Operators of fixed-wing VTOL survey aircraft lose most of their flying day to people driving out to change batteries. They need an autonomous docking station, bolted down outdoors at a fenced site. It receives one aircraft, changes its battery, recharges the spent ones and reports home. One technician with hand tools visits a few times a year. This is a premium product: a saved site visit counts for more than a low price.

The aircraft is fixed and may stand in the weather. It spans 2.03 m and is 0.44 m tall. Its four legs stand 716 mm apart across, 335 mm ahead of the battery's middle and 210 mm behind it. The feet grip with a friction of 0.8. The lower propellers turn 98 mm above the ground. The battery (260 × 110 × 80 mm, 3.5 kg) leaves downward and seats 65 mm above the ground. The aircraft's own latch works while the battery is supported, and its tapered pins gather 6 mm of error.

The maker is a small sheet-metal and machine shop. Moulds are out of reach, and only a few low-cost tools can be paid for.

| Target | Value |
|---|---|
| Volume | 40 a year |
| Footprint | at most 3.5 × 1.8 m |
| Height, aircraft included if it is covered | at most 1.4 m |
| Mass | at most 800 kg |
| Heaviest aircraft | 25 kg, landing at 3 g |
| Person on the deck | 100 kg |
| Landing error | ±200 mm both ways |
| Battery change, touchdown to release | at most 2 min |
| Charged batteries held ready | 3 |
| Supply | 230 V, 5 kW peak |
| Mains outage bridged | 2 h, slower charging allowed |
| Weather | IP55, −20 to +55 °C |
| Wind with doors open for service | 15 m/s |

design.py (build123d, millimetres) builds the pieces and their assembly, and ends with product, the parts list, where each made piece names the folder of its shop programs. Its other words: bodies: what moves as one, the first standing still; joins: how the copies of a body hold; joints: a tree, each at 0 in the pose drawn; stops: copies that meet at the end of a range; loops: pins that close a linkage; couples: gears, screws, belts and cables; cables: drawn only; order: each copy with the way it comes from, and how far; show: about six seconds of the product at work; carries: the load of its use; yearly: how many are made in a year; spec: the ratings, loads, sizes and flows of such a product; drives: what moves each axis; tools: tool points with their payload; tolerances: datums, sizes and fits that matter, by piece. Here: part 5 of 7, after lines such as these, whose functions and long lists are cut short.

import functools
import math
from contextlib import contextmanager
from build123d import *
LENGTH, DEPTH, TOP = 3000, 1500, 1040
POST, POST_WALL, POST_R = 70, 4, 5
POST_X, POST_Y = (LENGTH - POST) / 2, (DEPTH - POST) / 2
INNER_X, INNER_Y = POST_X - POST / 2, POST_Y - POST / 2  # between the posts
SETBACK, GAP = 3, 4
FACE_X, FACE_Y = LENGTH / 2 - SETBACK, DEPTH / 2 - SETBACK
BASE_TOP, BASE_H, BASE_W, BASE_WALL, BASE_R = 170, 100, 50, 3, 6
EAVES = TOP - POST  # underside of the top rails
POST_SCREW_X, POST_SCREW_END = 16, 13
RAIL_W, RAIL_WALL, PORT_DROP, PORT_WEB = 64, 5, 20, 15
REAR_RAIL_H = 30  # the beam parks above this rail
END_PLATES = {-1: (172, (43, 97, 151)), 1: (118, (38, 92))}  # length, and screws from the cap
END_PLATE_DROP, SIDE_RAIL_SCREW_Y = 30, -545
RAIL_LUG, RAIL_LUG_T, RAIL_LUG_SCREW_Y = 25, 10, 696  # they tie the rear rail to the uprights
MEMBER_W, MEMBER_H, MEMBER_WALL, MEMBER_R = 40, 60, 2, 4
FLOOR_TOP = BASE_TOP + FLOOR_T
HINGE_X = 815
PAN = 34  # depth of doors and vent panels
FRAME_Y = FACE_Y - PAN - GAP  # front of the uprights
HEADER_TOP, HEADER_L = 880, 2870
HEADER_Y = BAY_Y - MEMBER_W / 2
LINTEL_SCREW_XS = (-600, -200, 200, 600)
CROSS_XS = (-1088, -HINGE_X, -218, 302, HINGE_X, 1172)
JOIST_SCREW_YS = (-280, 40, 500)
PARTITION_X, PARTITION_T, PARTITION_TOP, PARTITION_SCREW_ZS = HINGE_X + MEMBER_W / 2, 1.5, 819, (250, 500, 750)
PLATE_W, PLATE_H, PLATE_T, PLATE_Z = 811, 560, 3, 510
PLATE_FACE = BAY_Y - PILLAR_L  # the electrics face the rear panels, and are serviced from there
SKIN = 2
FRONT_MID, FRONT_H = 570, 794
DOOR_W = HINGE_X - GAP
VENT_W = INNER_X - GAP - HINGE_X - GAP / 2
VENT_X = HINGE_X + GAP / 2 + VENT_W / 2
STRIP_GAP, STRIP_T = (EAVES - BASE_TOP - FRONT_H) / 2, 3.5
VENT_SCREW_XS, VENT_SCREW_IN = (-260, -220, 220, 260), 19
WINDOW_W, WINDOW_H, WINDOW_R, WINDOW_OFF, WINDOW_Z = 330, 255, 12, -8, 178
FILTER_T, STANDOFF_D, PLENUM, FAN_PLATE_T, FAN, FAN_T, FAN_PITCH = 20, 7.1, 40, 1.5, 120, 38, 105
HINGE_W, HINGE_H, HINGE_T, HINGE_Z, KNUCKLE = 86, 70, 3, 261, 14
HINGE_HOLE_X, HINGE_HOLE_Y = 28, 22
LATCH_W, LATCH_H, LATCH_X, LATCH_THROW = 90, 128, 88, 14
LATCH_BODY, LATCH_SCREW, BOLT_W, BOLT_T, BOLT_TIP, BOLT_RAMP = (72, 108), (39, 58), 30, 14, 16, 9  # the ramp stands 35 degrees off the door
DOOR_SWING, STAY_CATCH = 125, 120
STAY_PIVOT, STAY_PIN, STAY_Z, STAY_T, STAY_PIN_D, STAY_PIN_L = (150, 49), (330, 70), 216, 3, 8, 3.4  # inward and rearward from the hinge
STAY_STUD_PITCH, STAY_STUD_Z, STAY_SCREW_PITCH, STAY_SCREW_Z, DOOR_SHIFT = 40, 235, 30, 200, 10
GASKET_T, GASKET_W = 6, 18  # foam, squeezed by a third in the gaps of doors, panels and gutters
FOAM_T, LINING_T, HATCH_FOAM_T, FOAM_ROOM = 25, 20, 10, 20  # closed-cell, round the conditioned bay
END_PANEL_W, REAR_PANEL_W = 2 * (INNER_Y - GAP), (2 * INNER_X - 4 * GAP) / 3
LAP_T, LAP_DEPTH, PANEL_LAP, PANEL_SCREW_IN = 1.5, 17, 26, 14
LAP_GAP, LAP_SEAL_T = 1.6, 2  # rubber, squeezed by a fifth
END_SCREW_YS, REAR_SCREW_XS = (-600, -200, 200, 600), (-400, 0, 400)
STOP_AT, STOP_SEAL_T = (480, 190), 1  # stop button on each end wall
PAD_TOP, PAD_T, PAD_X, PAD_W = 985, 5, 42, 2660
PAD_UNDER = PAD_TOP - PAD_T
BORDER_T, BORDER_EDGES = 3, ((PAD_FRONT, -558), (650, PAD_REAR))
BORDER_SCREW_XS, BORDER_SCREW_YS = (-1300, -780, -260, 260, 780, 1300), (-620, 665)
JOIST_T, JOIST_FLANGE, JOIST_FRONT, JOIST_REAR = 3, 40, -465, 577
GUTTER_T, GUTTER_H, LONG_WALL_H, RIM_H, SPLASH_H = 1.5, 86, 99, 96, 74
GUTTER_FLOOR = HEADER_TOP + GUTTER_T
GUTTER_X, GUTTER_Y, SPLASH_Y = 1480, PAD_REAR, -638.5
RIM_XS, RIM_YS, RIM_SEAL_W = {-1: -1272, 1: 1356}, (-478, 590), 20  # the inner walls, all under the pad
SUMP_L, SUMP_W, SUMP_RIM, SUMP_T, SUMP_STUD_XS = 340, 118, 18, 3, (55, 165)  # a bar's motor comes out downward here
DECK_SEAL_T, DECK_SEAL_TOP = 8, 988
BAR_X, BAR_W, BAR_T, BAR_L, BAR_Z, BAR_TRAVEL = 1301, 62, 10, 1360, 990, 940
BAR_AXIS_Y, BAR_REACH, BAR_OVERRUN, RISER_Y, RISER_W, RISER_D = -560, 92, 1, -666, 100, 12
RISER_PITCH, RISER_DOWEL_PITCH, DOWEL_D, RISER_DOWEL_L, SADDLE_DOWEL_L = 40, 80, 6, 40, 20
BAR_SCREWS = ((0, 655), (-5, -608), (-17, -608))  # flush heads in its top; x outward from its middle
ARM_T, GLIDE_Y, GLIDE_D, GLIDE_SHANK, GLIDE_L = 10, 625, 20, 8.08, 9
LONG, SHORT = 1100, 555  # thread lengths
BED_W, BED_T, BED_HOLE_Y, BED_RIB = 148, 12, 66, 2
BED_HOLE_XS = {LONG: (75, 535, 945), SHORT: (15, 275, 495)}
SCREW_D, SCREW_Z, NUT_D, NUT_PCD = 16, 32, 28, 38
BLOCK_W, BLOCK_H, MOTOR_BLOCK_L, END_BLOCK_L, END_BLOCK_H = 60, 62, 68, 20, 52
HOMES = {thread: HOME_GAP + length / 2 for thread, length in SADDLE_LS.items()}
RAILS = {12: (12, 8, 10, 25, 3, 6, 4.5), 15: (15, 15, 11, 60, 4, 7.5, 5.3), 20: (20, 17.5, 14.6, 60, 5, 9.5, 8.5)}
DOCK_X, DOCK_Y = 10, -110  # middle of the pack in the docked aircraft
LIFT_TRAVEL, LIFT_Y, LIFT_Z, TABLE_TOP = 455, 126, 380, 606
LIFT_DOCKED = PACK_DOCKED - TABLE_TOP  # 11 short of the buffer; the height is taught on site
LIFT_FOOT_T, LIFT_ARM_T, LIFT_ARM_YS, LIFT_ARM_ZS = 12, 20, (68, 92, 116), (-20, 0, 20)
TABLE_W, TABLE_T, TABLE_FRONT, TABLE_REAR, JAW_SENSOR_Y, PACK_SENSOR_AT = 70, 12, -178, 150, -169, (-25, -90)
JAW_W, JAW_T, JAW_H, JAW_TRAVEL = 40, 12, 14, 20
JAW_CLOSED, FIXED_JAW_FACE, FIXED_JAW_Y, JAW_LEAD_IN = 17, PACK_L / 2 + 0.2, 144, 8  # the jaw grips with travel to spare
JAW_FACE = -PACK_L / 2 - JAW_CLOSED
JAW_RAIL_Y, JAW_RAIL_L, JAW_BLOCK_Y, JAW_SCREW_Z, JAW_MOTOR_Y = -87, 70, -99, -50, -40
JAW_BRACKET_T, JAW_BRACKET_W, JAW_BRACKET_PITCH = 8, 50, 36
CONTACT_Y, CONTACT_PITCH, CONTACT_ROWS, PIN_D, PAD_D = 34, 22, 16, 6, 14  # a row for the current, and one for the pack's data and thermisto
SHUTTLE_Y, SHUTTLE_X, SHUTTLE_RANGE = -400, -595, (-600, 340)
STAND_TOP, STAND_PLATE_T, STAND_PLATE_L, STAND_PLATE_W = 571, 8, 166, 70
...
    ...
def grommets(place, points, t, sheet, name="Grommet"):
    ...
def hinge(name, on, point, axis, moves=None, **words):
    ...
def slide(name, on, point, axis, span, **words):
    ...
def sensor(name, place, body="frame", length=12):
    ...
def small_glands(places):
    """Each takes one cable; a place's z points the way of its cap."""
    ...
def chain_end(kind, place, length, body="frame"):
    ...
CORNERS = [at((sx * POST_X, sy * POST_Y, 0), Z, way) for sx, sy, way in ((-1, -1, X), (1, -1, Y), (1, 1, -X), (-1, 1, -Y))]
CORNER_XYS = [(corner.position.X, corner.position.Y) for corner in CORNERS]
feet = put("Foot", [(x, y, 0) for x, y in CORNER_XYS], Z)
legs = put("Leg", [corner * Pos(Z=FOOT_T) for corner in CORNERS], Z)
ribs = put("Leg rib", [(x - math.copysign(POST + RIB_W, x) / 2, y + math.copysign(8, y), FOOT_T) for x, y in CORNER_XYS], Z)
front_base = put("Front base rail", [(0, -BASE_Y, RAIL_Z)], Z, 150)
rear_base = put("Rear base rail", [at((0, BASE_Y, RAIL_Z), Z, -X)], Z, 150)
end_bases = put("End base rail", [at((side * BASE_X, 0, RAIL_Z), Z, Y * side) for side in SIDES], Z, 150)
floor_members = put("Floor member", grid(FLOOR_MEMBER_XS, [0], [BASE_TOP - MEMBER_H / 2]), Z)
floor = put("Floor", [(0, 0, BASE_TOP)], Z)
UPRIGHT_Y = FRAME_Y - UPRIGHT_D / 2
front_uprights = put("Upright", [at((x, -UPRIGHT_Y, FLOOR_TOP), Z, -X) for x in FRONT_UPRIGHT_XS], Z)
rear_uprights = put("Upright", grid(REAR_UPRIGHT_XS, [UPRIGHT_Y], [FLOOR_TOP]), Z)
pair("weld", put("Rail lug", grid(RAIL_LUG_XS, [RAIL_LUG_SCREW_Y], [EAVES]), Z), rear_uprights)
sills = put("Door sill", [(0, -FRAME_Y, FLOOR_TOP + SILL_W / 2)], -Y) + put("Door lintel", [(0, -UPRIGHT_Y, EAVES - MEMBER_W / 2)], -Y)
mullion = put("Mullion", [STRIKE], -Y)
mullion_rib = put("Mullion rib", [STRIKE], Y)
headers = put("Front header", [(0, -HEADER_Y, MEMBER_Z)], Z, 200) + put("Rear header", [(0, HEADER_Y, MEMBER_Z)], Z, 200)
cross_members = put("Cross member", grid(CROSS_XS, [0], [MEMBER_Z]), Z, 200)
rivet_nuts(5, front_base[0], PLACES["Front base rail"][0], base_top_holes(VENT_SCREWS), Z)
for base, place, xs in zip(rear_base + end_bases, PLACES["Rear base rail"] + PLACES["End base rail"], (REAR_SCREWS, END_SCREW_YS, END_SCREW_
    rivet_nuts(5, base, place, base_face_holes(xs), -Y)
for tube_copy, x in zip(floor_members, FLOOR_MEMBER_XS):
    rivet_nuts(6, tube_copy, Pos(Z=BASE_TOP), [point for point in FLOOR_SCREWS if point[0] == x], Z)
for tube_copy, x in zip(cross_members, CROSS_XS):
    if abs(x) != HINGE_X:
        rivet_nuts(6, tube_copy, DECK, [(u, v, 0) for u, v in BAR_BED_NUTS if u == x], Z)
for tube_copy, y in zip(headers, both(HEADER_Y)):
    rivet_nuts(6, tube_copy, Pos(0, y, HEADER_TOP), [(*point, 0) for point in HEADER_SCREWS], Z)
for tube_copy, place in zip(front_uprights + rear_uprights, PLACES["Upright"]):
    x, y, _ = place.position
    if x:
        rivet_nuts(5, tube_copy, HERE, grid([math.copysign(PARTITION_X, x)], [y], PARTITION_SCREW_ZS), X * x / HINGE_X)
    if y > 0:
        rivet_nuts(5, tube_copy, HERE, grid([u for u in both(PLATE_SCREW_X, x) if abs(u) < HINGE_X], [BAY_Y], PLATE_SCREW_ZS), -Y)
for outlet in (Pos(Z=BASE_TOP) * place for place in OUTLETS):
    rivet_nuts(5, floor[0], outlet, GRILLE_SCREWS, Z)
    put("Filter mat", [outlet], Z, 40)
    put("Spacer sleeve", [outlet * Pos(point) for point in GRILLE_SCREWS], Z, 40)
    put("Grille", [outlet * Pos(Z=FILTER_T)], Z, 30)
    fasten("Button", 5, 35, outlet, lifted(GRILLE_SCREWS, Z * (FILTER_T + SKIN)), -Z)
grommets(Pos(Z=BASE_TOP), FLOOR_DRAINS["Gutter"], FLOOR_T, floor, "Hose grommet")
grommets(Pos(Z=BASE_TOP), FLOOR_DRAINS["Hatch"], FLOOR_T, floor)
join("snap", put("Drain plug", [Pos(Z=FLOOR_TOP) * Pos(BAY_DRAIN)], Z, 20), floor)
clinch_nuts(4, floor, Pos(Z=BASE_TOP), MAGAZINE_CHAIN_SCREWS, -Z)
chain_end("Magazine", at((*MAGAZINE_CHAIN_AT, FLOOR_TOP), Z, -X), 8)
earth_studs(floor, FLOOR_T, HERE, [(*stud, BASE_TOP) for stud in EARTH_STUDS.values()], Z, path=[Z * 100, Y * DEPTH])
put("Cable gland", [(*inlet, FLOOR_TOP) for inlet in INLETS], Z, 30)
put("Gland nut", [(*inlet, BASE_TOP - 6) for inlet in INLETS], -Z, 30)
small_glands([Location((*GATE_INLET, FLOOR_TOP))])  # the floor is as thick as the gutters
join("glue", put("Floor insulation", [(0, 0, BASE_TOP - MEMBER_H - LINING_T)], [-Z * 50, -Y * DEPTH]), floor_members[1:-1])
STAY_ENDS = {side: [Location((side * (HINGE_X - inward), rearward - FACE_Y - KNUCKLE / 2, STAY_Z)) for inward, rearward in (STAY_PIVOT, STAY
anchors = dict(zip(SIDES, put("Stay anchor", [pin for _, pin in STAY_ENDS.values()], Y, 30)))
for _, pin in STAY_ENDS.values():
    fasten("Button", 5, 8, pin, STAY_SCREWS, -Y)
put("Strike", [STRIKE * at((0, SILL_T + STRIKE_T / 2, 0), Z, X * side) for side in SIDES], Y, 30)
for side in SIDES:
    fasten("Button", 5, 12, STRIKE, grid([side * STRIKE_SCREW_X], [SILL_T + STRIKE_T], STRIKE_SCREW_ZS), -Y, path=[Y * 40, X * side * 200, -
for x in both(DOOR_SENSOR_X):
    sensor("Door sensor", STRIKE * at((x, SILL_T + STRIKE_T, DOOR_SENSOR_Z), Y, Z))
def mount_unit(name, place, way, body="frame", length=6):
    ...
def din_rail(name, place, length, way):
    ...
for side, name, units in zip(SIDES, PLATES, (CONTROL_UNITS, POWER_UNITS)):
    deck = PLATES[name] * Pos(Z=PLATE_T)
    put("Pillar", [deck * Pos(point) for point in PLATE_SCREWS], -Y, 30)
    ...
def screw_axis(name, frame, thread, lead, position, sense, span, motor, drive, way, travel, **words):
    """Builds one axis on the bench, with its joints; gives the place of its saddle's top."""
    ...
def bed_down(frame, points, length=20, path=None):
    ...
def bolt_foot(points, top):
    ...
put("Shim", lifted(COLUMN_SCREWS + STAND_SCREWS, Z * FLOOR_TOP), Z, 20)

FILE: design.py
with aside("column", Z, 900):
    column_foot = put("Column foot", [(DOCK_X, COLUMN_Y, SHIM_TOP)], Z)
    column = put("Column", [(DOCK_X, COLUMN_Y, COLUMN_BASE)], Z)
    join("weld", column, column_foot + put("Chain lug", LIFT_CHAIN_ENDS[:1], -X))
    rivet_nuts(6, column[0], PLACES["Column"][0], COLUMN_NUTS, -Y)
    chain_end("Lift", LIFT_CHAIN_ENDS[0], 8)
bolt_foot(COLUMN_SCREWS, COLUMN_BASE)
LIFT = at((DOCK_X, LIFT_Y, LIFT_Z), -Y, Z)
# 0.64 N m on lead 5 gives 720 N; the controller limits it
HATCH_OPEN = {"hatch lock": LOCK_THROW, "hatch": HATCH_SWING}
lift_top = screw_axis("lift", LIFT, SHORT, 5, HOMES[SHORT], 1, (0, LIFT_TRAVEL), "Lift servo", {"rated": 300, "peak": 700, "speed": 80, "brake": True}, Z, 900,
                      after={**HATCH_OPEN, "pack": PACK_LIFT + LIFT_TRAVEL - LIFT_DOCKED})
bed_down(LIFT, [(x, y) for x in BED_HOLE_XS[SHORT] for y in both(BED_HOLE_Y)], path=[-Y * 150, Z * 700])

TABLE = Location((DOCK_X, DOCK_Y, TABLE_TOP))
JAW_MOTOR = TABLE * at((0, JAW_MOTOR_Y, JAW_SCREW_Z), -Y, X)
with aside("lift head", Z, 700):
    table = put("Lift table", [TABLE], Z, body="lift")
    join("press", put("Cone peg", placed([TABLE], CONE_PEGS), Z, 20, "lift"), table)
    jaw_rail = TABLE * at((0, JAW_RAIL_Y, -TABLE_T), -Z, Y)
    put("Jaw rail", [jaw_rail], -Z, body="lift")
    fasten("Cap", 3, 10, jaw_rail, grid(rail_holes(12, JAW_RAIL_L), [0], [RAILS[12][1] - RAILS[12][6]]), -Z, "lift")
    sensor("Jaw sensor", TABLE * at((0, JAW_SENSOR_Y, -TABLE_T), -Z, X), "lift")
    sensor("Pack sensor", TABLE * at((*PACK_SENSOR_AT, -TABLE_T), -Z, Y), "lift")
    put("Jaw block", [jaw_rail * Pos(JAW_BLOCK_Y - JAW_RAIL_Y)], Y, 100, "gripper")
    put("Moving jaw", [TABLE], -Z, 60, "gripper")
    fasten("Cap", 3, 8, TABLE, lifted(JAW_SCREWS, Z * 3), Z, "gripper")
    put("Jaw hook", [TABLE], Z, 20, "gripper")
    fasten("Button", 3, 10, TABLE, lifted(HOOK_SCREWS, Z * JAW_LIP), -Z, "gripper")
    with aside("jaw drive", Y, 150):
        jaw_motor = copies("Jaw motor", [JAW_MOTOR], "lift") + copies("Jaw screw", [JAW_MOTOR], "gripper screw")
        step(jaw_motor, Y, 100)
        put("Jaw bracket", [TABLE], -Y, 170, "lift")
        fasten("Cap", 3, 12, TABLE, JAW_MOTOR_SCREWS, Y, "lift")
        jaw_nut = put("Jaw nut", [JAW_MOTOR * Pos(Z=JAW_MOTOR_Y - JAW_FACE)], -Y, 60, "gripper")
    fasten("Cap", 4, 16, TABLE, grid(both(JAW_BRACKET_PITCH / 2), [JAW_BRACKET_Y], [-4.5]), -Z, "lift")
    fasten("Cap", 3, 16, TABLE, JAW_NUT_SCREWS, Y, "gripper")
    put("Fixed jaw", [TABLE], Z, body="lift")
    fasten("Cap", 4, 20, TABLE, grid(both(FIXED_JAW_PITCH / 2), [FIXED_JAW_Y], [JAW_H - 4.5]), -Z, "lift")
    with aside("charging contacts", Z, 40):
        contact_block = put("Contact block", [TABLE * Pos(0, CONTACT_Y)], Z, body="lift")
        join("press", put("Contact pin", placed([TABLE], TABLE_PINS), Z, 30, "lift"), contact_block)
    fasten("Cap", 3, 8, TABLE, grid([0], both(CONTACT_SCREW_Y, CONTACT_Y), [-4]), -Z, "lift")
    put("Lift arm", [TABLE], -Z, body="lift")
    fasten("Cap", 6, 20, TABLE, grid([0], LIFT_ARM_YS, [-6.5]), -Z, "lift")
    put("Lift foot", [lift_top], Y, body="lift")
    fasten("Cap", 6, 20, lift_top, grid(LIFT_ARM_ZS, [0], [6.5]), Z, "lift")
fasten("Cap", 6, 25, lift_top, lifted(LOAD_HOLES[SHORT][::2], Z * LIFT_FOOT_T), -Z, "lift")
with aside("lift chain arm", -Y, 40):
    put("Lift chain arm", LIFT_CHAIN_ENDS[1:], -Y, body="lift")
    chain_end("Lift", LIFT_CHAIN_ENDS[1], 6, "lift")
fasten("Cap", 6, 25, lift_top, lifted(LOAD_HOLES[SHORT][1::2], Z * (LIFT_FOOT_T + CHAIN_ARM_T)), -Z, "lift")
slide("gripper", "lift", (TABLE * Pos(0, JAW_BLOCK_Y, JAW_SEAT)).position, Y, (0, JAW_TRAVEL))
hinge("gripper screw", "lift", JAW_MOTOR.position, Y)
COUPLES.append({"follows": "gripper screw", "drive": "gripper", "ratio": -360 / 2, "between": jaw_motor[1:] + jaw_nut, "unit": True})
DRIVES.append({"joint": "gripper", "by": jaw_motor, "rated": 100, "peak": 200, "speed": 20})

for x in STAND_XS:
    with aside(f"stand at {x}", [X * 40, Z * 900]):
        ends = put("Stand foot", [(x, SHUTTLE_Y, SHIM_TOP)], Z)
        stand = put("Stand", [(x, SHUTTLE_Y, SHIM_TOP + STAND_PLATE_T)], Z)
        join("weld", stand, ends + put("Stand head", [(x, SHUTTLE_Y, STAND_TOP - STAND_PLATE_T)], Z))
bolt_foot(STAND_SCREWS, SHIM_TOP + STAND_PLATE_T)
SHUTTLE = Location((SHUTTLE_X, SHUTTLE_Y, STAND_TOP + BED_T))
# half of 1.9 N m on lead 10 gives 530 N; the controller limits it
tray = screw_axis("shuttle", SHUTTLE, LONG, 10, TRAY_X - SHUTTLE_X, 1, SHUTTLE_RANGE, "Axis motor", {"rated": 100, "peak": 300, "speed": 200}, -X, 2200)
bed_down(SHUTTLE, [(x, y) for x in BED_HOLE_XS[LONG] for y in both(BED_HOLE_Y)], 12)
put("Angled plug", [SHUTTLE * at((SOCKET_Z - MOTOR_BLOCK_L, SOCKET_R, SCREW_Z), Y, -Z)], Y, 20)

# 4. Gutters, centring axes and the carriage rail
SUMP, TROUGH, CHAIN_START = DECK * Pos(Z=-LAP_GAP - SUMP_T), DECK * Pos(Z=-TROUGH_DROP), at((*CARRIAGE_CHAIN_AT, CHAIN_LIES), Z, -Y)
with aside("gutters", Z, 200):  # seam-welded into one tray, and tested full of water
    sides = put("Left gutter", [DECK], Z) + put("Right gutter", [DECK], Z)
    kerb, chain_trough = put("Kerb", [DECK], -X), put("Chain trough", [TROUGH], -X)
    join("weld", kerb, sides[:1] + chain_trough)
    join("weld", put("Chain runner", [CHAIN_START], Z, 200), chain_trough)
    front, rear = ([put(f"{name} {kind} gutter", [DECK], Z, 150)[0] for name in ("Left", "Right")] for kind in ("bar", "rear"))
    for halves in (front, rear):
        pair("weld", halves, sides)
        join("weld", halves[:1], halves[1:])
    for side, name, trough, *halves in zip(SIDES, ("Left", "Right"), sides, front, rear):
        ends = put(f"{name} gutter end", [DECK * Pos(0, y) for y in both(GUTTER_Y - GUTTER_T / 2)], Z, 200)
        join("weld", ends, [trough] + (kerb + chain_trough) * (side < 0))
        pair("weld", ends, halves)
        join("weld", halves[:1], put("Stainless weld stud M5x12", [DECK * at(point, -Z) for point in SUMP_STUDS[side]], -Z, 20))
    join("weld", put("Splash wall", [DECK], Z, 150), front + sides)
    pair("weld", put("Gutter hose tail", [DECK * at((*DRAINS[name], 0), -Z) for name in ("left", "rear", "right")], -Z, 40), [sides[0], rear[0], sides[1]])
    join("weld", put("Gutter hose tail", [TROUGH * at((*DRAINS["overflow"], 0), -Z)], -Z, 40), chain_trough)
    chain_end("Carriage", CHAIN_START, 10)
    small_glands([*[TROUGH * Pos(point) for point in lifted(CARRIAGE_GLANDS, Z * GUTTER_T)], *[DECK * at(point, Y, X) for points in BAR_GLANDS.values() for point in points]])
    with aside("sump lid", -Z, 40):
        lid = put("Sump lid", [SUMP], Z)
        join("weld", put("Gutter hose tail", [SUMP * at((*DRAINS["sump"], 0), -Z)], -Z, 40), lid)
        put("Sump gasket", [SUMP * Pos(Z=SUMP_T)], Z, 20)
    nuts(5, SUMP, SUMP_STUDS[-1] + SUMP_STUDS[1], -Z)
fasten("Button", 6, 16, DECK, grid([RIGHT_GUTTER_X], both(HEADER_Y), [GUTTER_T]), -Z)
BAR_NAMES, BAR_TOPS = {-1: "left bar", 1: "right bar"}, {}

for side, name in BAR_NAMES.items():
    frame = at((BAR_AXIS_XS[side], BAR_AXIS_Y, BAR_BED_TOP), Z, X * side)
    # half of 1.9 N m on lead 5 gives 1,070 N; the controller limits it to spare the aircraft's legs. A 25 kg aircraft slides at 200 N
    BAR_TOPS[side] = screw_axis(name, frame, LONG, 5, BAR_SADDLE, -1, (-BAR_OVERRUN, BAR_TRAVEL - BAR_OVERRUN), "Axis motor", {"rated": 250, "peak": 400, "speed": 50}, Z, 150)
    bed_down(frame, BAR_BED_SCREWS)
    socket = (frame * Pos(SOCKET_Z - MOTOR_BLOCK_L, side * SOCKET_R, SCREW_Z)).position
    put("Angled plug", [at(socket, Y, X * side)], [Y * 12, Z * 100])

TRACK, BOX = Location((TRACK_X, 0, TRACK_UNDER)), Location((TRACK_X, BOX_Y, BOX_Z))
put("Shim", grid(both(TRACK_BOLT_X, TRACK_X), both(HEADER_Y), [GUTTER_FLOOR]), Z, 20)  # peeled or added to, until the beam runs 6 over the bars
with aside("carriage rail", Z, 200):
    put("Track", [TRACK], Z)
    rack = put("Rack", [(TRACK_X - TRACK_WEB / 2, RACK_Y, RACK_Z)], -X)
    fasten("Cap", 6, 60, HERE, grid([TRACK_X + TRACK_WEB / 2], [RACK_Y + y for y in RACK_SCREW_YS], [RACK_Z]), -X)
    rail = at((TRACK_X + TRACK_WEB / 2, 0, TRACK_RAIL_Z), X, Y)
    put("Carriage guide rail", [rail], X)
    fasten("Cap", 5, 16, rail, grid(rail_holes(20, TRACK_RAIL_L), [0], [RAILS[20][1] - RAILS[20][6]]), -Z)
    for y in TRACK_BLOCK_YS:
        put("Carriage block", [rail * Pos(BOX_Y + y)], Y, 400, "carriage")
fasten("Cap", 6, 25, TRACK, grid(both(TRACK_BOLT_X), both(HEADER_Y), [8]), -Z)
ARMS = {}
for (side, top), saddle_copy in zip(BAR_TOPS.items(), ("Long saddle-2", "Long saddle-3")):
    dowels = put("Saddle dowel", [top * Pos(x, y, -SADDLE_DOWEL_L / 2) for x, y in SADDLE_DOWELS], Z, 20, BAR_NAMES[side])
    ARMS[side] = put("Bar arm", [at(top.position + Z * ARM_T / 2, Z * side, X * side)], Z, body=BAR_NAMES[side])
    join("press", dowels, [saddle_copy])  # with retaining compound
    fasten("Cap", 6, 20, top, lifted(LOAD_HOLES[LONG], Z * ARM_T), -Z, BAR_NAMES[side])
put("Cheek", [BOX], Z, body="carriage")
fasten("Cap", 5, 10, BOX, lifted(CHEEK_SCREWS, -X * 5.5), -X, "carriage")

# 5. Pad and hatch
HATCH = Location((DOCK_X, HATCH_Y, PAD_TOP))
HANGERS = [HATCH * at((HATCH_AXIS_X, side * HANGER_Y, HATCH_AXIS_Z), Y * side, X * -side) for side in SIDES]
HATCH_SHAFT_PLACE = HATCH * at((HATCH_AXIS_X, 0, HATCH_AXIS_Z), -Y, X)
LOCK = HATCH * at((LOCK_X, 0, -HATCH_FRAME_T), -Z, X)
with aside("pad", Z, 200):
    pad = put("Pad", [(PAD_X, 0, PAD_UNDER)], Z)
    join("weld", put("Aluminium weld stud M6x12", [at(point, -Z) for point in (*placed([HATCH], HATCH_STUDS), (*PAD_EARTH, PAD_UNDER))], -Z, 20), pad)  # capacitor discharge
    nuts(6, HERE, [(*PAD_EARTH, PAD_UNDER - 1)], -Z)
    STUDS["pad"] = Vector(*PAD_EARTH, PAD_UNDER - 12)
    for x in CROSS_XS:  # bonded with structural adhesive, which leaves the pad flat and its top unmarked
        with aside(f"joist at {x}", -Z, 120):
            joist = put("Joist", [at((x + JOIST_WEB_X, 0, HEADER_TOP), -X, Z)], Z)
            clinch_nuts(6, joist, DECK, grid([x], JOIST_SCREW_YS, [JOIST_T]), Z)
            lined = [u for u in (x + JOIST_WEB_X - JOIST_T - LINING_T, x + JOIST_WEB_X) if abs(u + LINING_T / 2) < PARTITION_X]
            for u in lined:
                join("glue", put("Joist insulation", [at((u, 0, HEADER_TOP), X, Y)], X if u > x + JOIST_T else -X, 50), joist)
        join("glue", joist, pad)
    for name, y in zip(("Front border", "Rear border"), BORDER_SCREW_YS):
        put(name, [(PAD_X, y, PAD_TOP)], Z)
    fasten("Sunk", 3, 8, Pos(PAD_X), grid(BORDER_SCREW_XS, BORDER_SCREW_YS, [PAD_TOP + BORDER_T]), -Z)
    join("glue", put("Long rim seal", grid([0], RIM_YS, [PAD_UNDER]), -Z, 20) + put("Short rim seal", grid(RIM_XS.values(), [0], [PAD_UNDER]), -Z, 20), pad)
    with aside("hatch frame", -Z, 60):
        hatch_frame = put("Hatch frame", [HATCH], Z)
        join("weld", put("Hatch hose tail", [HATCH * at(point, -Z) for point in MOAT_DRAINS], -Z, 40), hatch_frame)
        join("glue", put("Hatch gasket", [HATCH * Pos(Z=-PAD_T - HATCH_SEAL_T)], -Z), hatch_frame)
        sensor("Hatch sensor", HATCH * at((*HATCH_SENSOR_AT, -HATCH_FRAME_T), -Z, Y))
    join("glue", hatch_frame, pad)  # bedded in sealant
    nuts(6, HATCH, lifted(HATCH_STUDS, -Z * HATCH_STUD_SEAT), -Z)
    with aside("flap", -Z, 100):
        flap = put("Hatch", [HATCH], Z, body="hatch")
        join("glue", put("Hatch insulation", [HATCH * Pos(Z=-HATCH_T - HATCH_FOAM_T)], -Z, 30, "hatch"), flap)
        put("Hatch keeper", [HATCH], -Z, 30, "hatch")
        fasten("Cap", 4, 22, HATCH, lifted(KEEPER_SCREWS, -Z * KEEPER_H), Z, "hatch")
        lugs = put("Hatch lug", [HATCH * Pos(0, y) for y in both(LUG_Y)], -Z, body="hatch")
        fasten("Cap", 4, 20, HATCH, lifted(LUG_SCREWS, -Z * LUG_H), Z, "hatch")
        hatch_shaft = put("Hatch shaft", [HATCH_SHAFT_PLACE], -Y, 520, "hatch")
        pins = put("Spring pin", [HATCH * at((HATCH_AXIS_X, y, HATCH_AXIS_Z - LUG_BOSS), -Z, Y) for y in both(LUG_Y)], -Z, 30, "hatch")
        pair("press", pins, lugs)
        join("press", pins, hatch_shaft)
        for side, hanger in zip(SIDES, HANGERS):
            put("Hatch spacer", [HATCH * at((HATCH_AXIS_X, side * (LUG_Y + LUG_T / 2), HATCH_AXIS_Z), Y * side)], Y * side, 110, "hatch")
            with aside("front hanger" if side < 0 else "rear hanger", Y * side, 60):
                join("press", put("Hatch hanger", [hanger], Y * side), put("Bush", [hanger], Y * -side, 20))
                if side < 0:
                    hatch_motor = put_unit([("Hatch motor", "frame"), ("Hatch motor hub", "hatch")], hanger * Pos(Z=HANGER_T), -Y, 50)
                    fasten("Cap", 4, 12, hanger, [(u, v, 0) for u, v in HATCH_MOTOR_SCREWS], Z)
    for hanger in HANGERS:
        fasten("Cap", 5, 16, hanger, HANGER_SCREWS, -Z)
    lock = put_unit([("Hatch lock", "frame"), ("Hatch lock bolt", "hatch lock")], LOCK, -Z, 40)
    fasten("Cap", 5, 12, LOCK, lifted(LOCK_SCREWS, Z * LOCK_EAR_T), -Z)
    for name in ("Left", "Middle", "Right"):  # with it, sun and 40 C outside put about 450 W into the bay, for a cooler of 900
        join("glue", put(f"{name} roof insulation", [(0, 0, PAD_UNDER - FOAM_T)], -Z, 200), pad)
for x in CROSS_XS:  # bolted from below while the bays are empty, with 600 of room for the driver
    way_out = [X * math.copysign(600, x)] if abs(x) > PARTITION_X else [X * (math.copysign(500, x) - x), -Y * DEPTH]
    fasten("Cap", 6, 10, DECK, grid([x], JOIST_SCREW_YS, [-MEMBER_WALL]), Z, path=[-Z * 150, *way_out])
# The bolt lies under the flap's free edge, and bears whoever steps on it
slide("hatch lock", "frame", (LOCK * Pos(Z=LOCK_Z)).position, -X, (0, LOCK_THROW))
hinge("hatch", "frame", HATCH_SHAFT_PLACE.position, -Y, range=[0, HATCH_SWING], after={"hatch lock": LOCK_THROW})
STOPS += [{"joint": "hatch", "at": 0, "between": ["Hatch-1", *hatch_frame]}, {"joint": "hatch", "at": HATCH_SWING, "between": [lugs[1], *hatch_frame]}]
DRIVES.append({"joint": "hatch lock", "by": lock, "rated": 6, "peak": 10, "speed": 100})
DRIVES.append({"joint": "hatch", "by": hatch_motor, "rated": 12, "peak": 20, "speed": 45})
for side, name in BAR_NAMES.items():
    under = Location((PAD_X + side * BAR_X, 0, BAR_Z))
    riser = put("Riser", [under * Pos(side * RISER_X, RISER_Y, -RISER_H)], Z, body=name)
    with aside(name, Z):
        bar = put("Bar", [under * at(Z * BAR_T / 2, Z * side, X * side)], Z, body=name)
        join("press", bar, put("Glide", [under * Pos(0, GLIDE_Y)], -Z, 20, name))
    join("press", put("Riser dowel", [under * Pos(side * x, RISER_Y, BAR_T - RISER_DOWEL_L) for x in RISER_DOWEL_XS], Z, 50, name), bar + riser + ARMS[side])
    fasten("Cap", 6, 40, under, grid([side * x for x in RISER_SCREW_XS], [RISER_Y], [BAR_T]), -Z, name)
    fasten("Sunk", 3, 8, under, [(side * x, y, BAR_T) for x, y in BAR_SCREWS], -Z, name)

# 6. The magazine
with aside("magazine", [Z * 40, X * 1800]):
    put("Tray", [tray], Z, body="shuttle")
    guides = put("Pack guide", [tray * place for place in GUIDE_PLACES], Z, body="shuttle")
    for guide, place in zip(guides, GUIDE_PLACES):
        join("press", put("Contact pin", placed([tray * place], GUIDE_PINS), Z, 40, "shuttle"), [guide])
        join("press", put("Key peg", placed([tray * place], [(GUIDE_PIN_X, PEG_Y * turned_by(place, X).X, 0)]), Z, 30, "shuttle"), [guide])
    mount_unit("Magazine terminals", tray * at((0, TERMINALS_Y, TRAY_T), Z, -Y), Z, "shuttle", 10)
    fasten("Cap", 5, 25, tray, lifted(placed(GUIDE_PLACES, GUIDE_SCREWS), -Z * 6), -Z, "shuttle")
    put("Magazine chain arm", [tray * Pos(Z=TRAY_T)], Z, 30, "shuttle")
    fasten("Button", 5, 10, tray, lifted(MAGAZINE_ARM_SCREWS, Z * (TRAY_T + CHAIN_ARM_T)), -Z, "shuttle")
    chain_end("Magazine", tray * at((*MAGAZINE_CHAIN_END, TRAY_T), -Z, -X), 6, "shuttle")
fasten("Cap", 6, 20, tray, lifted(LOAD_HOLES[LONG], Z * TRAY_T), -Z, "shuttle")
PACK_PLACES = [(TRAY_X + x, DOCK_Y, PACK_STORED) for x in SLOT_XS]
packs = []
for place in PACK_PLACES:
    packs += copies("Flight pack", [place], "pack" if place[0] == DOCK_X else "shuttle")
    step(packs[-1:], [Z * 40, X * 1800], 0)
for k, stored in enumerate(packs):
    if PACK_PLACES[k][0] != DOCK_X:
        join("rests", [stored], guides[2 * k:2 * k + 2])

# 7. Partitions and the equipment beside the bay
WALLS = {side: at((side * PARTITION_X, 0, 0), X * side, Y * side) for side in SIDES}
for side in SIDES:
    wall = WALLS[side]
    name = "Left" if side < 0 else "Right"
    with aside(f"{name.lower()} wall", [X * side * 100, -Y * DEPTH]):
        sheet = put(f"{name} partition", [wall], X * side)
        grommets(wall, [(side * y, z, 0) for y, z in PASSES[side]], PARTITION_T, sheet)
        clinch_nuts(4, sheet, wall, [(side * y, z, PARTITION_T * (side < 0)) for y, z in PARTITION_NUTS[side]], Z * -side)
        STUDS[f"{name.lower()} wall"] = earth_studs(sheet, PARTITION_T, wall, [(side * WALL_EARTH[0], WALL_EARTH[1], PARTITION_T)], -Z)
        if side > 0:
            for y in CHARGER_YS:
                mount_unit("Charger", wall * Pos(y, CHARGER_Z, PARTITION_T), X)
            clinch_nuts(4, sheet, wall, [(y, z, PARTITION_T) for y, z in DOOR_DIN_NUTS + ENABLE_NUTS], Z)
            enable = at((PARTITION_X, *ENABLE_AT), -X, -Y)
            put("Enabling switch", [enable], -X)
            fasten("Button", 4, 6, enable, lifted(ENABLE_SCREWS, Z * 2), -Z)
            din_rail("door", at((PARTITION_X, *DOOR_DIN_AT), -X, -Y), SHORT_DIN_L, -X)
        for unit, (y, z), way, screws in (("Fire unit", FIRE_AT[side], Y if side < 0 else -Z, FIRE_SCREWS), ("Smoke sensor", SMOKE_AT[side], Y, SMOKE_SCREWS)):
            face = at((side * PARTITION_X + PARTITION_T * (side > 0), y, z), X, way)
            put(unit, [face], X)
            fasten("Button", 4, 8, face, lifted(screws, Z * 3), -Z)
        join("glue", put(f"{name} lining", [at((side * PARTITION_X - LINING_T * (side > 0), 0, 0), X, Y)], X * -side, 150), sheet)
    fasten("Button", 5, 12, wall, grid(both(UPRIGHT_Y), PARTITION_SCREW_ZS, [PARTITION_T]), -Z)
put("Air conditioner", [(-RACK_X, RACK_MID, FLOOR_TOP)], -X, 700)
fasten("Cap", 6, 20, Pos(Z=FLOOR_TOP + 4), RACK_SCREWS[-1], -Z)
with aside("backup supply", X, 700):
    for (z, _), name in zip(RACK_MODULES, ("Rack battery", "UPS")):
        put(name, [(RACK_X, RACK_MID, FLOOR_TOP + z)], Z)
    for side in SIDES:
        cheek = at((RACK_X, RACK_MID + side * MODULE_W / 2, FLOOR_TOP), Y * side, Z)
        put("Rack side", [cheek], Y * side)
        fasten("Button", 6, 12, cheek, [(z, x, RACK_T) for x, z in RACK_SIDE_SCREWS], -Z)
fasten("Cap", 6, 16, Pos(Z=FLOOR_TOP + RACK_T), RACK_SCREWS[1], -Z)

# 8. The drive box and the push beam
SHAFT = BOX * Pos(PINION_X, PINION_Y)
GEARBOX = SHAFT * Pos(Z=MOTOR_Z)
CARRIAGE_MOTOR = GEARBOX * at((WORM_OFFSET, -GEARBOX_FLANGE, 0), Y, X)
FRONT_WALL, REAR_WALL = BOX, BOX * Pos(0, BOX_L - WALL_T)


def on_front(x, z, way=X):
    return FRONT_WALL * at((x, 0, z), -Y, way)


with aside("drive box", [-X * 15, Z * 300]):
    gears = copies("Gearbox", [GEARBOX], "carriage") + copies("Worm wheel", [GEARBOX], "pinion") + copies("Worm", [CARRIAGE_MOTOR], "carriage rotor")
    step(gears, Z, 100)
    carriage_motor = put_unit([("Carriage motor", "carriage"), ("Carriage motor shaft", "carriage rotor")], CARRIAGE_MOTOR, -Y, 40)
    fasten("Cap", 5, 12, CARRIAGE_MOTOR, MOTOR_SCREWS, Z, "carriage")
    put("Gearbox stand", [SHAFT * Pos(Z=BOX_BASE_T)], -Z, body="carriage")
    with aside("pinion shaft", -Z, 150):
        shaft = put("Pinion shaft", [SHAFT], Z, body="pinion")
        inner, _ = put_unit([("Bearing 6002 inner ring", "pinion"), ("Bearing 6002 outer ring", "carriage")], SHAFT * Pos(Z=BEARING_Z), Z, 150)
        put("Shaft spacer", [SHAFT * Pos(Z=SPACER_Z)], Z, 150, "pinion")
        for width, _, middle, d, depth in KEYS:
            join("press", put(f"Key {width}x{width}", [SHAFT * Pos(d / 2 - depth, 0, middle)], X, 20, "pinion"), shaft)
    join("press", [inner], shaft)
    put("Shaft washer", [GEARBOX * Pos(Z=HUB_L / 2)], Z, 20, "pinion")
    fasten("Cap", 4, 12, GEARBOX, [(0, 0, HUB_L / 2 + 3)], -Z, "pinion")
    box_base = put("Box base", [BOX], -Z, 150, "carriage")
    join("press", put("Cable bush", [BOX * Pos(*BOX_INLET)], Z, 15, "carriage"), box_base)
    fasten("Cap", 6, 80, BOX, lifted(STAND_BOLTS, Z * 6.5), Z, "carriage")
    pinion = put("Pinion", [SHAFT * Pos(Z=PINION_Z)], -Z, 40, "pinion")
    put("Shaft washer", [SHAFT * Pos(Z=PINION_Z - RACK / 2 - 3)], -Z, 20, "pinion")
    fasten("Cap", 4, 12, SHAFT, [(0, 0, PINION_Z - RACK / 2 - 3)], Z, "pinion")
    mount_unit("Sensor hub", BOX * Pos(*HUB_AT, BOX_BASE_T), Z, "carriage", 10)
    put("Guard", [BOX], -Y, body="carriage")
    fasten("Cap", 4, 20, BOX, grid([GUARD_MID], GUARD_YS, [BOX_BASE_T]), -Z, "carriage")
fasten("Cap", 5, 20, BOX, grid([CHEEK_MID], CHEEK_TOP_YS, [BOX_BASE_T]), -Z, "carriage")
CHAIN_ARM = Location((CHAIN_ARM_X, BOX_Y + sum(CHAIN_ARM_YS) / 2, CHAIN_ARM_Z))
with aside("chain arm", [-Y * 130, Z * 300]):
    put("Carriage chain arm", [CHAIN_ARM], Z, body="carriage")
    chain_end("Carriage", at((CARRIAGE_CHAIN_AT[0], BOX_Y + CHAIN_ARM_YS[0], CHAIN_ARM_Z), -Z, -Y), 6, "carriage")
fasten("Button", 4, 12, BOX, CHAIN_ARM_SCREWS, X, "carriage")
with aside("box front", Z, 200):
    put("Front wall", [FRONT_WALL], Z, body="carriage")
    bezel = on_front(MOTOR_X, MOTOR_Z)
    join("press", put("Bezel", [bezel], -Y, body="carriage"), put("Motor plug", [bezel * Pos(Z=BEZEL_T)], -Y, 30, "carriage"))
    fasten("Cap", 4, 12, bezel, lifted(BEZEL_SCREWS, Z * (BEZEL_T - 4.5)), -Z, "carriage", "Black ")
    put("Status lamp", [on_front(*BOX_LAMP)], -Y, 30, "carriage")
    put("Pad camera", [on_front(*BOX_CAMERA)], -Y, 30, "carriage")
    fasten("Cap", 3, 12, FRONT_WALL, grid([BOX_CAMERA[0]], [WALL_T], both(8, BOX_CAMERA[1])), -Y, "carriage")
    put("Port lid", [on_front(*BOX_LID)], -Y, 30, "carriage")
    fasten("Sunk", 4, 12, on_front(*BOX_LID), grid([0], both(LID_PITCH / 2), [LID_T]), -Z, "carriage")
    sensor("End sensor", on_front(*BOX_SENSOR), "carriage")
    clip = on_front(*BOX_CLIP) * Rot(Z=BOX_CLIP_TURN)
    put("Box clip", [clip], -Y, 20, "carriage")
    fasten("Button", 3, 8, clip, [(0, 0, BOX_CLIP_SIZE[2])], -Z, "carriage")
    for vent in (on_front(*place) for place in BOX_VENTS):
        put("Box vent", [vent], -Y, 30, "carriage")
        fasten("Button", 3, 10, vent, grid([0], both(BOX_VENT_PITCH / 2), [BOX_VENT_T]), -Z, "carriage")
fasten("Button", 4, 16, FRONT_WALL, grid(BASE_EDGE_XS, [0], [BOX_BASE_T / 2]), Y, "carriage")
rear_wall = put("Rear wall", [REAR_WALL], Z, 200, "carriage")
join("press", put("Lead bush", [REAR_WALL * at((EDGE_INLET[0], 0, EDGE_INLET[1]), Y)], Y, 15, "carriage"), rear_wall)
fasten("Button", 4, 16, REAR_WALL, grid(BASE_EDGE_XS, [WALL_T], [BOX_BASE_T / 2]), -Y, "carriage")
sensor("End sensor", REAR_WALL * at((BOX_SENSOR[0], WALL_T, BOX_SENSOR[1]), Y, X), "carriage")
service = BOX * at((BOX_RIGHT, BOX_L / 2, BOX_H / 2), X, Y)
for name, side, wall_x, xs, zs in (("Box hood", -1, BOX_LEFT, COVER_XS[:2], COVER_ZS), ("Box side", 1, BOX_RIGHT, COVER_XS[2:], (COVER_ZS[0], COVER_ZS[1] - 25))):
    with aside(name.lower(), Z, 200):
        sheet = put(name, [BOX * at((wall_x, BOX_L / 2, BOX_H), -Z, X * side)], Z, body="carriage")
        if side > 0:
            clinch_nuts(3, sheet, service, lifted(SERVICE_SCREWS, -Z * SKIN), -Z, "carriage")
            join("snap", put("Roof plug", [BOX * Pos(*ROOF_PLUG_AT, BOX_H)], Z, 20, "carriage"), sheet)
        else:
            join("glue", put("Roof strip", [BOX * Pos(BOX_SEAM, BOX_L / 2, WALL_TOP)], -Z, 20, "carriage"), sheet)
    fasten("Button", 4, 8, BOX, grid(xs, COVER_YS, [BOX_H]), -Z, "carriage")
    fasten("Button", 4, 10, BOX, grid([wall_x], COVER_YS, zs), X * -side, "carriage")
put("Service plate", [service], X, 30, "carriage")
fasten("Button", 3, 6, service, lifted(SERVICE_SCREWS, Z * SKIN), -Z, "carriage")
REAR_STOP = Location((TRACK_X, REAR_STOP_Y, TRACK_TOP))
with aside("rear stop", [Y * 20, Z * 200]):
    put("Rear stop", [REAR_STOP], Z)
    put("Buffer", [REAR_STOP * at((0, -REAR_STOP_T / 2, REAR_BUFFER_Z), -Y)], -Y, 20)
fasten("Cap", 5, 40, REAR_STOP, grid(both(REAR_STOP_PITCH / 2), [0], [REAR_STOP_H - REAR_STOP_SINK]), -Z)
KNEE, SHOE = Location((KNEE_X, BEAM_Y, BEAM_Z)), Location((BEAM_RIGHT, BEAM_Y, BEAM_Z))
ROLLER = SHOE * at((SHOE_FACE, ROLLER_Y, ROLLER_Z), X)
with aside("push beam", X, 100):
    beam = put("Beam", [(BEAM_MID, BEAM_Y, BEAM_Z)], Z, body="carriage")
    join("weld", beam, put("Knee", [KNEE], -X, 50, "carriage"))
    put("Shoe", [SHOE], X, 150, "carriage")
    fasten("Button", 4, 8, SHOE, [SHOE_SCREW], Y, "carriage")
    fasten("Button", 6, 16, HERE, grid(BEAM_SCREW_XS, [BEAM_Y + BEAM_W / 2], [BEAM_Z]), -Y, "carriage")
    step(copies("Roller stud", [ROLLER], "carriage") + copies("Roller", [ROLLER * Pos(Z=1)], "roller"), X, 60)
    put("Roller nut", [ROLLER * Pos(Z=-SHOE_ARM - 5)], -X, 20, "carriage")
    # It leads when the beam comes back over the rear rail. It trips at 50 N, and has 10 of travel left for the 7 in which the carriage stops
    join("glue", put("Sensing edge", [(0, BEAM_Y + BEAM_W / 2, BOX_Z - BEAM_H)], Y, 30, "carriage"), beam)
fasten("Sunk", 8, 40, KNEE, grid([KNEE_T], KNEE_YS, [0]), -X, "carriage", path=[X * 50, Z * 200])
slide("carriage", "frame", (TRACK_X + CHEEK_X, BOX_Y + TRACK_BLOCK_YS[0], TRACK_RAIL_Z), -Y, (0, CARRIAGE_TRAVEL))
hinge("pinion", "carriage", SHAFT.position, Z)
hinge("carriage rotor", "carriage", CARRIAGE_MOTOR.position, Y)
hinge("roller", "carriage", ROLLER.position, X)
COUPLES += [{"follows": "pinion", "drive": "carriage", "ratio": math.degrees(1 / PINION_R), "between": pinion + rack},
            {"follows": "roller", "drive": "carriage", "between": ["Roller-1", "Channel-1"], "friction": True},
            {"follows": "carriage rotor", "drive": "pinion", "ratio": WORM_RATIO, "between": [gears[2], gears[1]], "unit": True}]
# half of 1.9 N m, 10:1 at 75 per cent, on a radius of 18 mm gives 395 N
DRIVES.append({"joint": "carriage", "by": carriage_motor, "rated": 250, "peak": 350, "speed": 150, "brake": True})


# 9. Posts and top rails
def corner_screws(corner, z):
    fasten("Button", 5, 12, corner, grid(both(POST_SCREW_X), [-POST / 2], [z]), Y)
    fasten("Button", 5, 12, corner, grid([-POST / 2], both(POST_SCREW_X), [z]), X)


for corner, (x, y) in zip(CORNERS, CORNER_XYS):
    put("Spigot", [corner * Pos(-SPIGOT_SHIFT, -SPIGOT_SHIFT, BASE_TOP)], Z)
    corner_screws(corner, BASE_TOP - POST_SCREW_END)
    put("Post", [corner * Pos(Z=BASE_TOP)], Z, 900)
    corner_screws(corner, BASE_TOP + POST_SCREW_END)
    put("Corner cap" if x * y > 0 else "Mirrored corner cap", [at((x, y, EAVES), Z, X * math.copysign(1, -y))], Z)
    corner_screws(corner, EAVES - POST_SCREW_END)
RAIL_MID = EAVES + POST / 2
for side, name, height in ((-1, "Front", POST), (1, "Rear", REAR_RAIL_H)):
    with aside(f"{name.lower()} rail", Y * side):
        rail = put(f"{name} rail", [at((0, side * POST_Y, EAVES + height / 2), Z, X * -side)], Y * side)
        join("glue", put(f"{name} deck seal", [at((0, side * (POST_Y - RAIL_W / 2), DECK_SEAL_TOP), Y * -side, X * side)], Y * -side, 20), rail)
with aside("left rail", -X):
    rail = put("Left rail", [at((-POST_X, 0, RAIL_MID), Z, -Y)], -X)
    join("glue", put("Gutter seal", [at((0, 0, EAVES), Z, -X)], -Z, 20), rail)

with aside("right rail", X):
    rail = put("Right rail", [at((POST_X, 0, RAIL_MID), Z, Y)], X)
    join("glue", put("Gutter seal", [(0, 0, EAVES)], -Z, 20), rail)
    channel = at((CHANNEL_X, 0, CHANNEL_TOP - CHANNEL / 2), Z, -X)
    put("Channel", [channel], -X)
    fasten("Button", 5, 10, channel, grid([CHANNEL_WALL], CHANNEL_SCREW_YS, [0]), -X)
for side in SIDES:
    fasten("Cap", 8, 80, HERE, grid([side * (LENGTH / 2 - CAP_SINK)], both(POST_Y), [EAVES + PORT_ZS["X"]]), X * -side)
    fasten("Cap", 8, 80, HERE, grid(both(POST_X), [side * (DEPTH / 2 - CAP_SINK)], [EAVES + PORT_ZS["Y"]]), Y * -side)
    put("Left end plate" if side < 0 else "Right end plate", [at((side * (INNER_X - END_PLATES[side][0] / 2), -FACE_Y - SKIN, TOP + SKIN), Y, Z)], -Y)
fasten("Cap", 5, 16, HERE, grid(RAIL_LUG_XS, [RAIL_LUG_SCREW_Y], [EAVES - RAIL_LUG_T]), Z, path=[-Z * 150, Y * 200])
fasten("Cap", 5, 10, HERE, grid(LINTEL_SCREW_XS, [-UPRIGHT_Y], [EAVES - MEMBER_WALL]), Z, path=[-Z * 150, -Y * 200])
fasten("Button", 6, 10, HERE, [(x, y, TOP) for x, y in CORNER_XYS], -Z)
fasten("Button", 5, 10, HERE, [(x, y, TOP + SKIN) for tops in END_PLATE_TOPS.values() for x, y in tops], -Z)
fasten("Sunk", 4, 12, HERE, grid(both(POST_X - SIDE_RAIL_SCREW_IN), [SIDE_RAIL_SCREW_Y], [TOP]), -Z)
fasten("Button", 5, 10, HERE, [*grid(END_PLATE_SCREWS, [-FACE_Y - SKIN], [TOP - END_PLATE_DROP]), (FRONT_RAIL_SCREW, -FACE_Y, TOP - END_PLATE_DROP)], Y)
END_STOP = Location((END_STOP_X, END_STOP_FRONT, TOP + SKIN))
put("End stop", [END_STOP], Z)
fasten("Cap", 5, 16, HERE, [(x, y, TOP + SKIN + END_STOP_EAR - 5.5) for x, y in END_STOP_SCREWS], -Z, colour="Black ")
put("Buffer", [END_STOP * at((0, END_STOP_L, BUFFER_Z), Y)], Y, 20)
put("Channel stop", [(CHANNEL_STOP_X, END_STOP_Y, TOP + SKIN)], Z)
fasten("Sunk", 5, 16, HERE, [(x, y, TOP + SKIN + CHANNEL_STOP_T) for x, y in CHANNEL_STOP_SCREWS], -Z)

# 10. Panels and doors
VENTS = {side: at((side * VENT_X, -FACE_Y, FRONT_MID), Y, X * -side) for side in SIDES}
DOORS = {side: at((side * HINGE_X / 2, -FACE_Y, FRONT_MID), Y, X * side) for side in SIDES}
DOOR_NAMES = {-1: ("left door", "left latch"), 1: ("right door", "right latch")}
for side, door in DOORS.items():
    (name, latch), catch = DOOR_NAMES[side], door * Pos(DOOR_LATCH_U)
    join("glue", put("Door gasket", [door * Pos(Z=PAN + GAP - GASKET_T)], -Y, 30), sills)
    (pivot, pin), stay = STAY_ENDS[side], name.replace("door", "stay")
    along = (pin.position - pivot.position).normalized()
    parts = copies("Stay bracket", [pivot], name) + copies("Stay arm", [at(pivot.position, Z, along)], stay)
    step(parts, [Z * 60, -Y * 300], 0)
    put("Shaft washer", [pin * Pos(Z=STAY_PIN_L)], [Z * 60, -Y * 300])
    fasten("Button", 4, 8, pin, [(0, 0, STAY_PIN_L + 3)], -Z, path=[Z * 200, -Y * 300])
    with aside(name, [X * side * DOOR_SHIFT, -Y * 200]):
        sheet = put("Door", [door], -Y, body=name)
        join("press", put("Stay stud", [door * Pos(point) for point in DOOR_STAY_STUDS], -Y, 20, name), sheet)
        clinch_nuts(6, sheet, door, grid([DOOR_HINGE_U - HINGE_HOLE_X], HINGE_HOLE_VS, [SKIN]), Z, name)
        STUDS[name] = earth_studs(sheet, SKIN, door, [(DOOR_W / 2, *FLANGE_EARTH)], -X, name)
        put_unit([("Latch", name), ("Latch slide", latch)], catch, -Y, 60)
        fasten("Button", 4, 6, catch, lifted(LATCH_SCREWS, Z * SKIN), -Z, name)
        join("glue", put("Door insulation", [door * Pos(Z=SKIN)], Y, 60, name), sheet)
        put("Latch bolt", [catch], Y, 20, latch)
        fasten("Button", 4, 20, catch, lifted(BOLT_SCREWS, Z * BOLT_T), -Z, latch)
    nuts(5, pivot, lifted(STAY_STUDS, Y * STAY_T), Y, name, [Y * 200, -Z * 30, Y * DEPTH])
    hinge(name, "frame", (door * Pos(DOOR_HINGE_U, 0, -KNUCKLE / 2)).position, Z * side, range=[0, DOOR_SWING], after={latch: LATCH_THROW}, holds_by="hand")
    slide(latch, name, catch.position, X * side, (0, LATCH_THROW), holds_by="hand")
    hinge(stay, name, pivot.position, Z)
    LOOPS.append({"type": "slot", "between": [stay, "frame"], "at": xyz(pin.position), "axis": xyz(Z), "along": xyz(along)})
    STOPS.append({"joint": name, "at": DOOR_SWING, "between": [parts[1], anchors[side]]})
for side, panel in VENTS.items():
    name = "left vents" if side < 0 else "right vents"
    with aside(name, -Y, 200):
        sheet = put("Vent panel", [panel], -Y)
        clinch_nuts(6, sheet, panel, grid([VENT_HINGE_U - HINGE_HOLE_X], HINGE_HOLE_VS, [SKIN]), Z)
        STUDS[name] = earth_studs(sheet, SKIN, panel, [(VENT_W / 2, *FLANGE_EARTH)], -X)
        for v in both(WINDOW_Z):
            window = panel * Pos(WINDOW_OFF, v)
            join("press", put("Grille standoff", [window * Pos(point) for point in GRILLE_SCREWS], -Y, 30), sheet)
            put("Grille", [window * Pos(Z=FILTER_T)], Y, 30)  # backs the mat, and stays when that is changed
            if side < 0:  # the cooler's own fan draws here
                fasten("Button", 5, 8, window, lifted(GRILLE_SCREWS, Z * (FILTER_T + SKIN)), -Z)
            else:
                put("Plenum spacer", [window * Pos(point) for point in lifted(GRILLE_SCREWS, Z * (FILTER_T + SKIN))], Y, 20)
                plenum = window * at((0, 0, FILTER_T + SKIN + PLENUM + FAN_PLATE_T), -Z, X)
                with aside(f"fan at {v}", Y, 60):
                    clinch_nuts(4, put("Fan plate", [plenum], Y), plenum, lifted(FAN_SCREWS, Z * FAN_PLATE_T), Z)
                    fan = window * Pos(Z=FILTER_T + SKIN + PLENUM + FAN_PLATE_T)
                    put("Fan", [fan], Y, 30)
                    fasten("Cap", 4, 40, fan, lifted(FAN_SCREWS, Z * (FAN_T - 2)), -Z)
                fasten("Button", 5, 8, plenum, GRILLE_SCREWS, Z)
            put("Filter mat", [window], -Y, 40)
            put("Grille", [window * Pos(Z=-SKIN)], -Y, 30)
            fasten("Button", 5, 8, window, lifted(GRILLE_SCREWS, -Z * SKIN), Z, colour="Black ")
        for z in (BASE_TOP + STRIP_GAP - STRIP_T, EAVES - STRIP_GAP):
            join("glue", put("Vent strip", [(side * VENT_X, -FACE_Y, z)], Z if z > FRONT_MID else -Z, 20), sheet)
        join("glue", put("Panel seal", [at((side * (INNER_X - GAP), 15 - FACE_Y, FRONT_MID), X * side, Y)], X * side, 20), sheet)
    for way in SIDES:
        fasten("Button", 5, 16, panel, grid(VENT_SCREW_XS, [way * (FRONT_H / 2 - SKIN)], [VENT_SCREW_IN]), Y * way,
               path=[turned_by(panel, Y * -way) * (FRONT_H / 2) - Z * 200, Y * 120, X * side * 800])
    door, name = DOORS[side], DOOR_NAMES[side][0]
    for v in both(HINGE_Z):
        put_unit([("Hinge door leaf", name), ("Hinge frame leaf", "frame")], door * Pos(DOOR_HINGE_U, v), -Y, 30)
    for u, body in zip(both(HINGE_HOLE_X, DOOR_HINGE_U), (name, "frame")):
        fasten("Button", 6, 10, door, grid([u], HINGE_HOLE_VS, [-HINGE_T]), Z, body)
pair("glue", put("Bay seal", [at((x, FRAME_Y, 0), Y, -X) for x in both(HINGE_X)], Y, 40), rear_uprights[::2])
ENDS = {side: at((side * (FACE_X + LAP_GAP + LAP_T), 0, FRONT_MID), X * -side, Y * -side) for side in SIDES}
LAP_PANELS = [*[("End", place, END_PANEL_W, END_SCREW_YS, SIDES) for place in ENDS.values()],
              *[("Rear", at((x, FACE_Y + LAP_GAP + LAP_T, FRONT_MID), -Y, X), REAR_PANEL_W, REAR_SCREW_XS, SIDES if x == REAR_PANEL_XS[0] else (1,)) for x in REAR_PANEL_XS]]
for k, (name, panel, width, screw_us, sealed) in enumerate(LAP_PANELS):
    inward = turned_by(panel, Z)
    with aside(f"panel {k + 1}", -inward):
        sheet = put(f"{name if k else 'Exhaust'} panel", [panel], -inward)
        STUDS[f"panel {k + 1}"] = earth_studs(sheet, LAP_T, panel, [(*PANEL_EARTH, 0)], Z)
        if name == "Rear":  # the end bays are at the outside air's temperature
            join("glue", put("Rear insulation", [panel * Pos(Z=LAP_T)], inward, 40), sheet)
        elif not k:
            window = panel * Pos(*EXHAUST_AT)
            clinch_nuts(5, sheet, window, lifted(GRILLE_SCREWS, Z * LAP_T), Z)
            join("glue", put("Exhaust gasket", [window * Pos(Z=LAP_T)], inward, 20), sheet)
            put("Grille", [window * Pos(Z=-SKIN)], -inward, 30)
            fasten("Button", 5, 8, window, lifted(GRILLE_SCREWS, -Z * SKIN), Z, colour="Black ")
        join("glue", put(f"{name} lap seal", [panel * Pos(0, v, LAP_T) for v in PANEL_SCREW_VS], inward, 20), sheet)
        for side in sealed:
            join("glue", put("Panel seal", [panel * at((side * width / 2, 0, LAP_DEPTH - 6), X * side, Z)], turned_by(panel, X * side), 20), sheet)
        if name == "End":
            put("Stop button seal", [panel * at((*STOP_AT, 0), -Z)], -inward, 20)
            put_unit([("Stop button", "frame"), ("Stop button head", "frame")], panel * at((*STOP_AT, -0.8 * STOP_SEAL_T), -Z), -inward, 60)
            put("Stop button nut", [panel * Pos(*STOP_AT, LAP_T)], inward, 60)
    fasten("Button", 5, 16, panel, grid(screw_us, PANEL_SCREW_VS, [0]), Z)

# 11. The aircraft lands
# It aims 275 behind this place, in the middle of the 550 that the beam sweeps. The bars square it first, then the beam brings it forward; all three draw back a little, and cones and pegs do the rest
AIRCRAFT = Location((DOCK_X, DOCK_Y, PAD_TOP))
CATCH = AIRCRAFT * Pos(Z=BAY_TOP)
catch = copies("Pack latch", [CATCH], "aircraft") + copies("Pack latch hooks", [CATCH], "pack latch")
step([*[copies(name, [AIRCRAFT], "aircraft")[0] for name in ("Airframe", "Nose cone", "Canopy", "Tail", "Skid frame", "Antenna", "Left strut", "Right strut",
                                                                   "Left tail boom", "Right tail boom")],
      *[copy for name, y in (("Front motor station", FRONT_STATION), ("Rear motor station", REAR_STATION), ("Lower boom", 0), ("Upper boom", 0))
        for copy in copies(name, [AIRCRAFT * Pos(x, y) for x in both(STATION_X)], "aircraft")],
      *copies("Propeller", [AIRCRAFT * Location((x, y, z), (0, 0, turn)) for x, y, z, turn in ROTORS], "aircraft"), *catch], Z, 500)
slide("aircraft", "frame", AIRCRAFT.position, Z, (0, TAKE_OFF), loose=True)
slide("pack latch", "aircraft", CATCH.position, Y, (0, CATCH_TRAVEL))
slide("pack", "shuttle", (DOCK_X, DOCK_Y, PACK_STORED), Z, (0, PACK_LIFT + TAKE_OFF), comes_out=True, holds_by="load", after=HATCH_OPEN)

# ---------------------------------------------------------------- cables and hoses

# Fixed runs are tied to the frame. A cable of several cores is drawn as one, and an energy chain as two round strands; ties, hose clips and ring terminals are left out
CABLES, LANES = [], []
POWER, SIGNAL, EARTH = "black rubber", "grey plastic", "#8fb52c plastic"
LOW_DUCT, HIGH_DUCT = (PLATE_Z + v for v in DUCT_VS)
ROOF = HEADER_TOP - MEMBER_H - 6  # tied under the cross members


def cable(d, finish, *legs):
    """legs: lists of corners, each on the frame or on the body named before it. They are rounded to 3.5 diameters, or to the number before them."""
    corners, body, radius = [], "frame", 0
    for leg in legs:
        if isinstance(leg, str):
            body = leg
        elif isinstance(leg, list):
            corners += [(body, Vector(point), radius or 3.5 * d) for point in leg]
        else:
            radius = leg
    ways = [(b[1] - a[1]).normalized() for a, b in zip(corners, corners[1:])]
    through = [(*corners[0][:2], ways[0])]
    for (body, corner, radius), before, after in zip(corners[1:], ways, ways[1:]):
        reach = radius * math.tan(math.radians(before.get_angle(after)) / 2)
        bend = [(body, corner - before * reach, before), (body, corner + after * reach, after)][:1 + (reach > 0.1)]
        through += bend[(bend[0][1] - through[-1][1]).length < 0.1:]
    CABLES.append({"d": d, "finish": finish, "through": [[body, xyz(point), xyz(way)] for body, point, way in (*through, (*corners[-1][:2], ways[-1]))]})


def spot(copy, point):
    name, k = copy.rsplit("-", 1)
    return (PLACES[name][int(k) - 1] * Pos(point)).position


def terminal(copy, end, u=0):
    """Where a wire leaves a unit, upward (1) or downward (-1)."""
    name = copy.rsplit("-", 1)[0]
    return spot(copy, (u, end * (UNITS[name][1] / 2 - 6), UNITS[name][2] + 5) if name in UNITS else (u, end * 42, 48))


def trail(start, *moves):
    """Corners from a start; each move sets one or more of x, y and z."""
    corners = [Vector(start)]
    for move in moves:
        corners.append(Vector(*[move.get(axis, value) for axis, value in zip("xyz", corners[-1])]))
    return corners


def to(**axes):
    return axes


def ducted(d, finish, level, a, b):
    """Joins two terminals, or two trails that end before the plates, through the first free lane of a duct."""
    a, b = (end if isinstance(end, list) else [end] for end in (a, b))
    (low, high), way = sorted((a[-1].X, b[-1].X)), math.copysign(70, b[-1].X - a[-1].X)
    lane = min(set(range(35)) - {k for z, x0, x1, k in LANES if z == level and x0 < high + d and low - d < x1})
    LANES.append((level, low, high, lane))
    z, y = level + 8 * (0, 1, -1, 2, -2, 3, -3)[lane // 5], PLATE_FACE + 8 + 7 * (lane % 5)
    inside = [(a[-1].X + way, y, z), (b[-1].X - way, y, z)] if high - low > 200 else []
    cable(d, finish, a, [(a[-1].X, a[-1].Y, z), *inside, (b[-1].X, b[-1].Y, z)], b[::-1])


def gate(side, z, dy=0, dz=0):
    """Up to a grommet of a partition and through it, into the middle bay."""
    return to(y=PASS_Y + dy, z=z + dz), to(x=side * (PARTITION_X - 50 - 2 * dy))


def floor_level(d):
    return FLOOR_TOP + d / 2 + 0.5


def board_plug(name):
    return trail(spot("Interlock board-1", (BOARD_PLUGS[name], BOARD_H / 2 - 12, 12)), to(y=PLATE_FACE + 51))
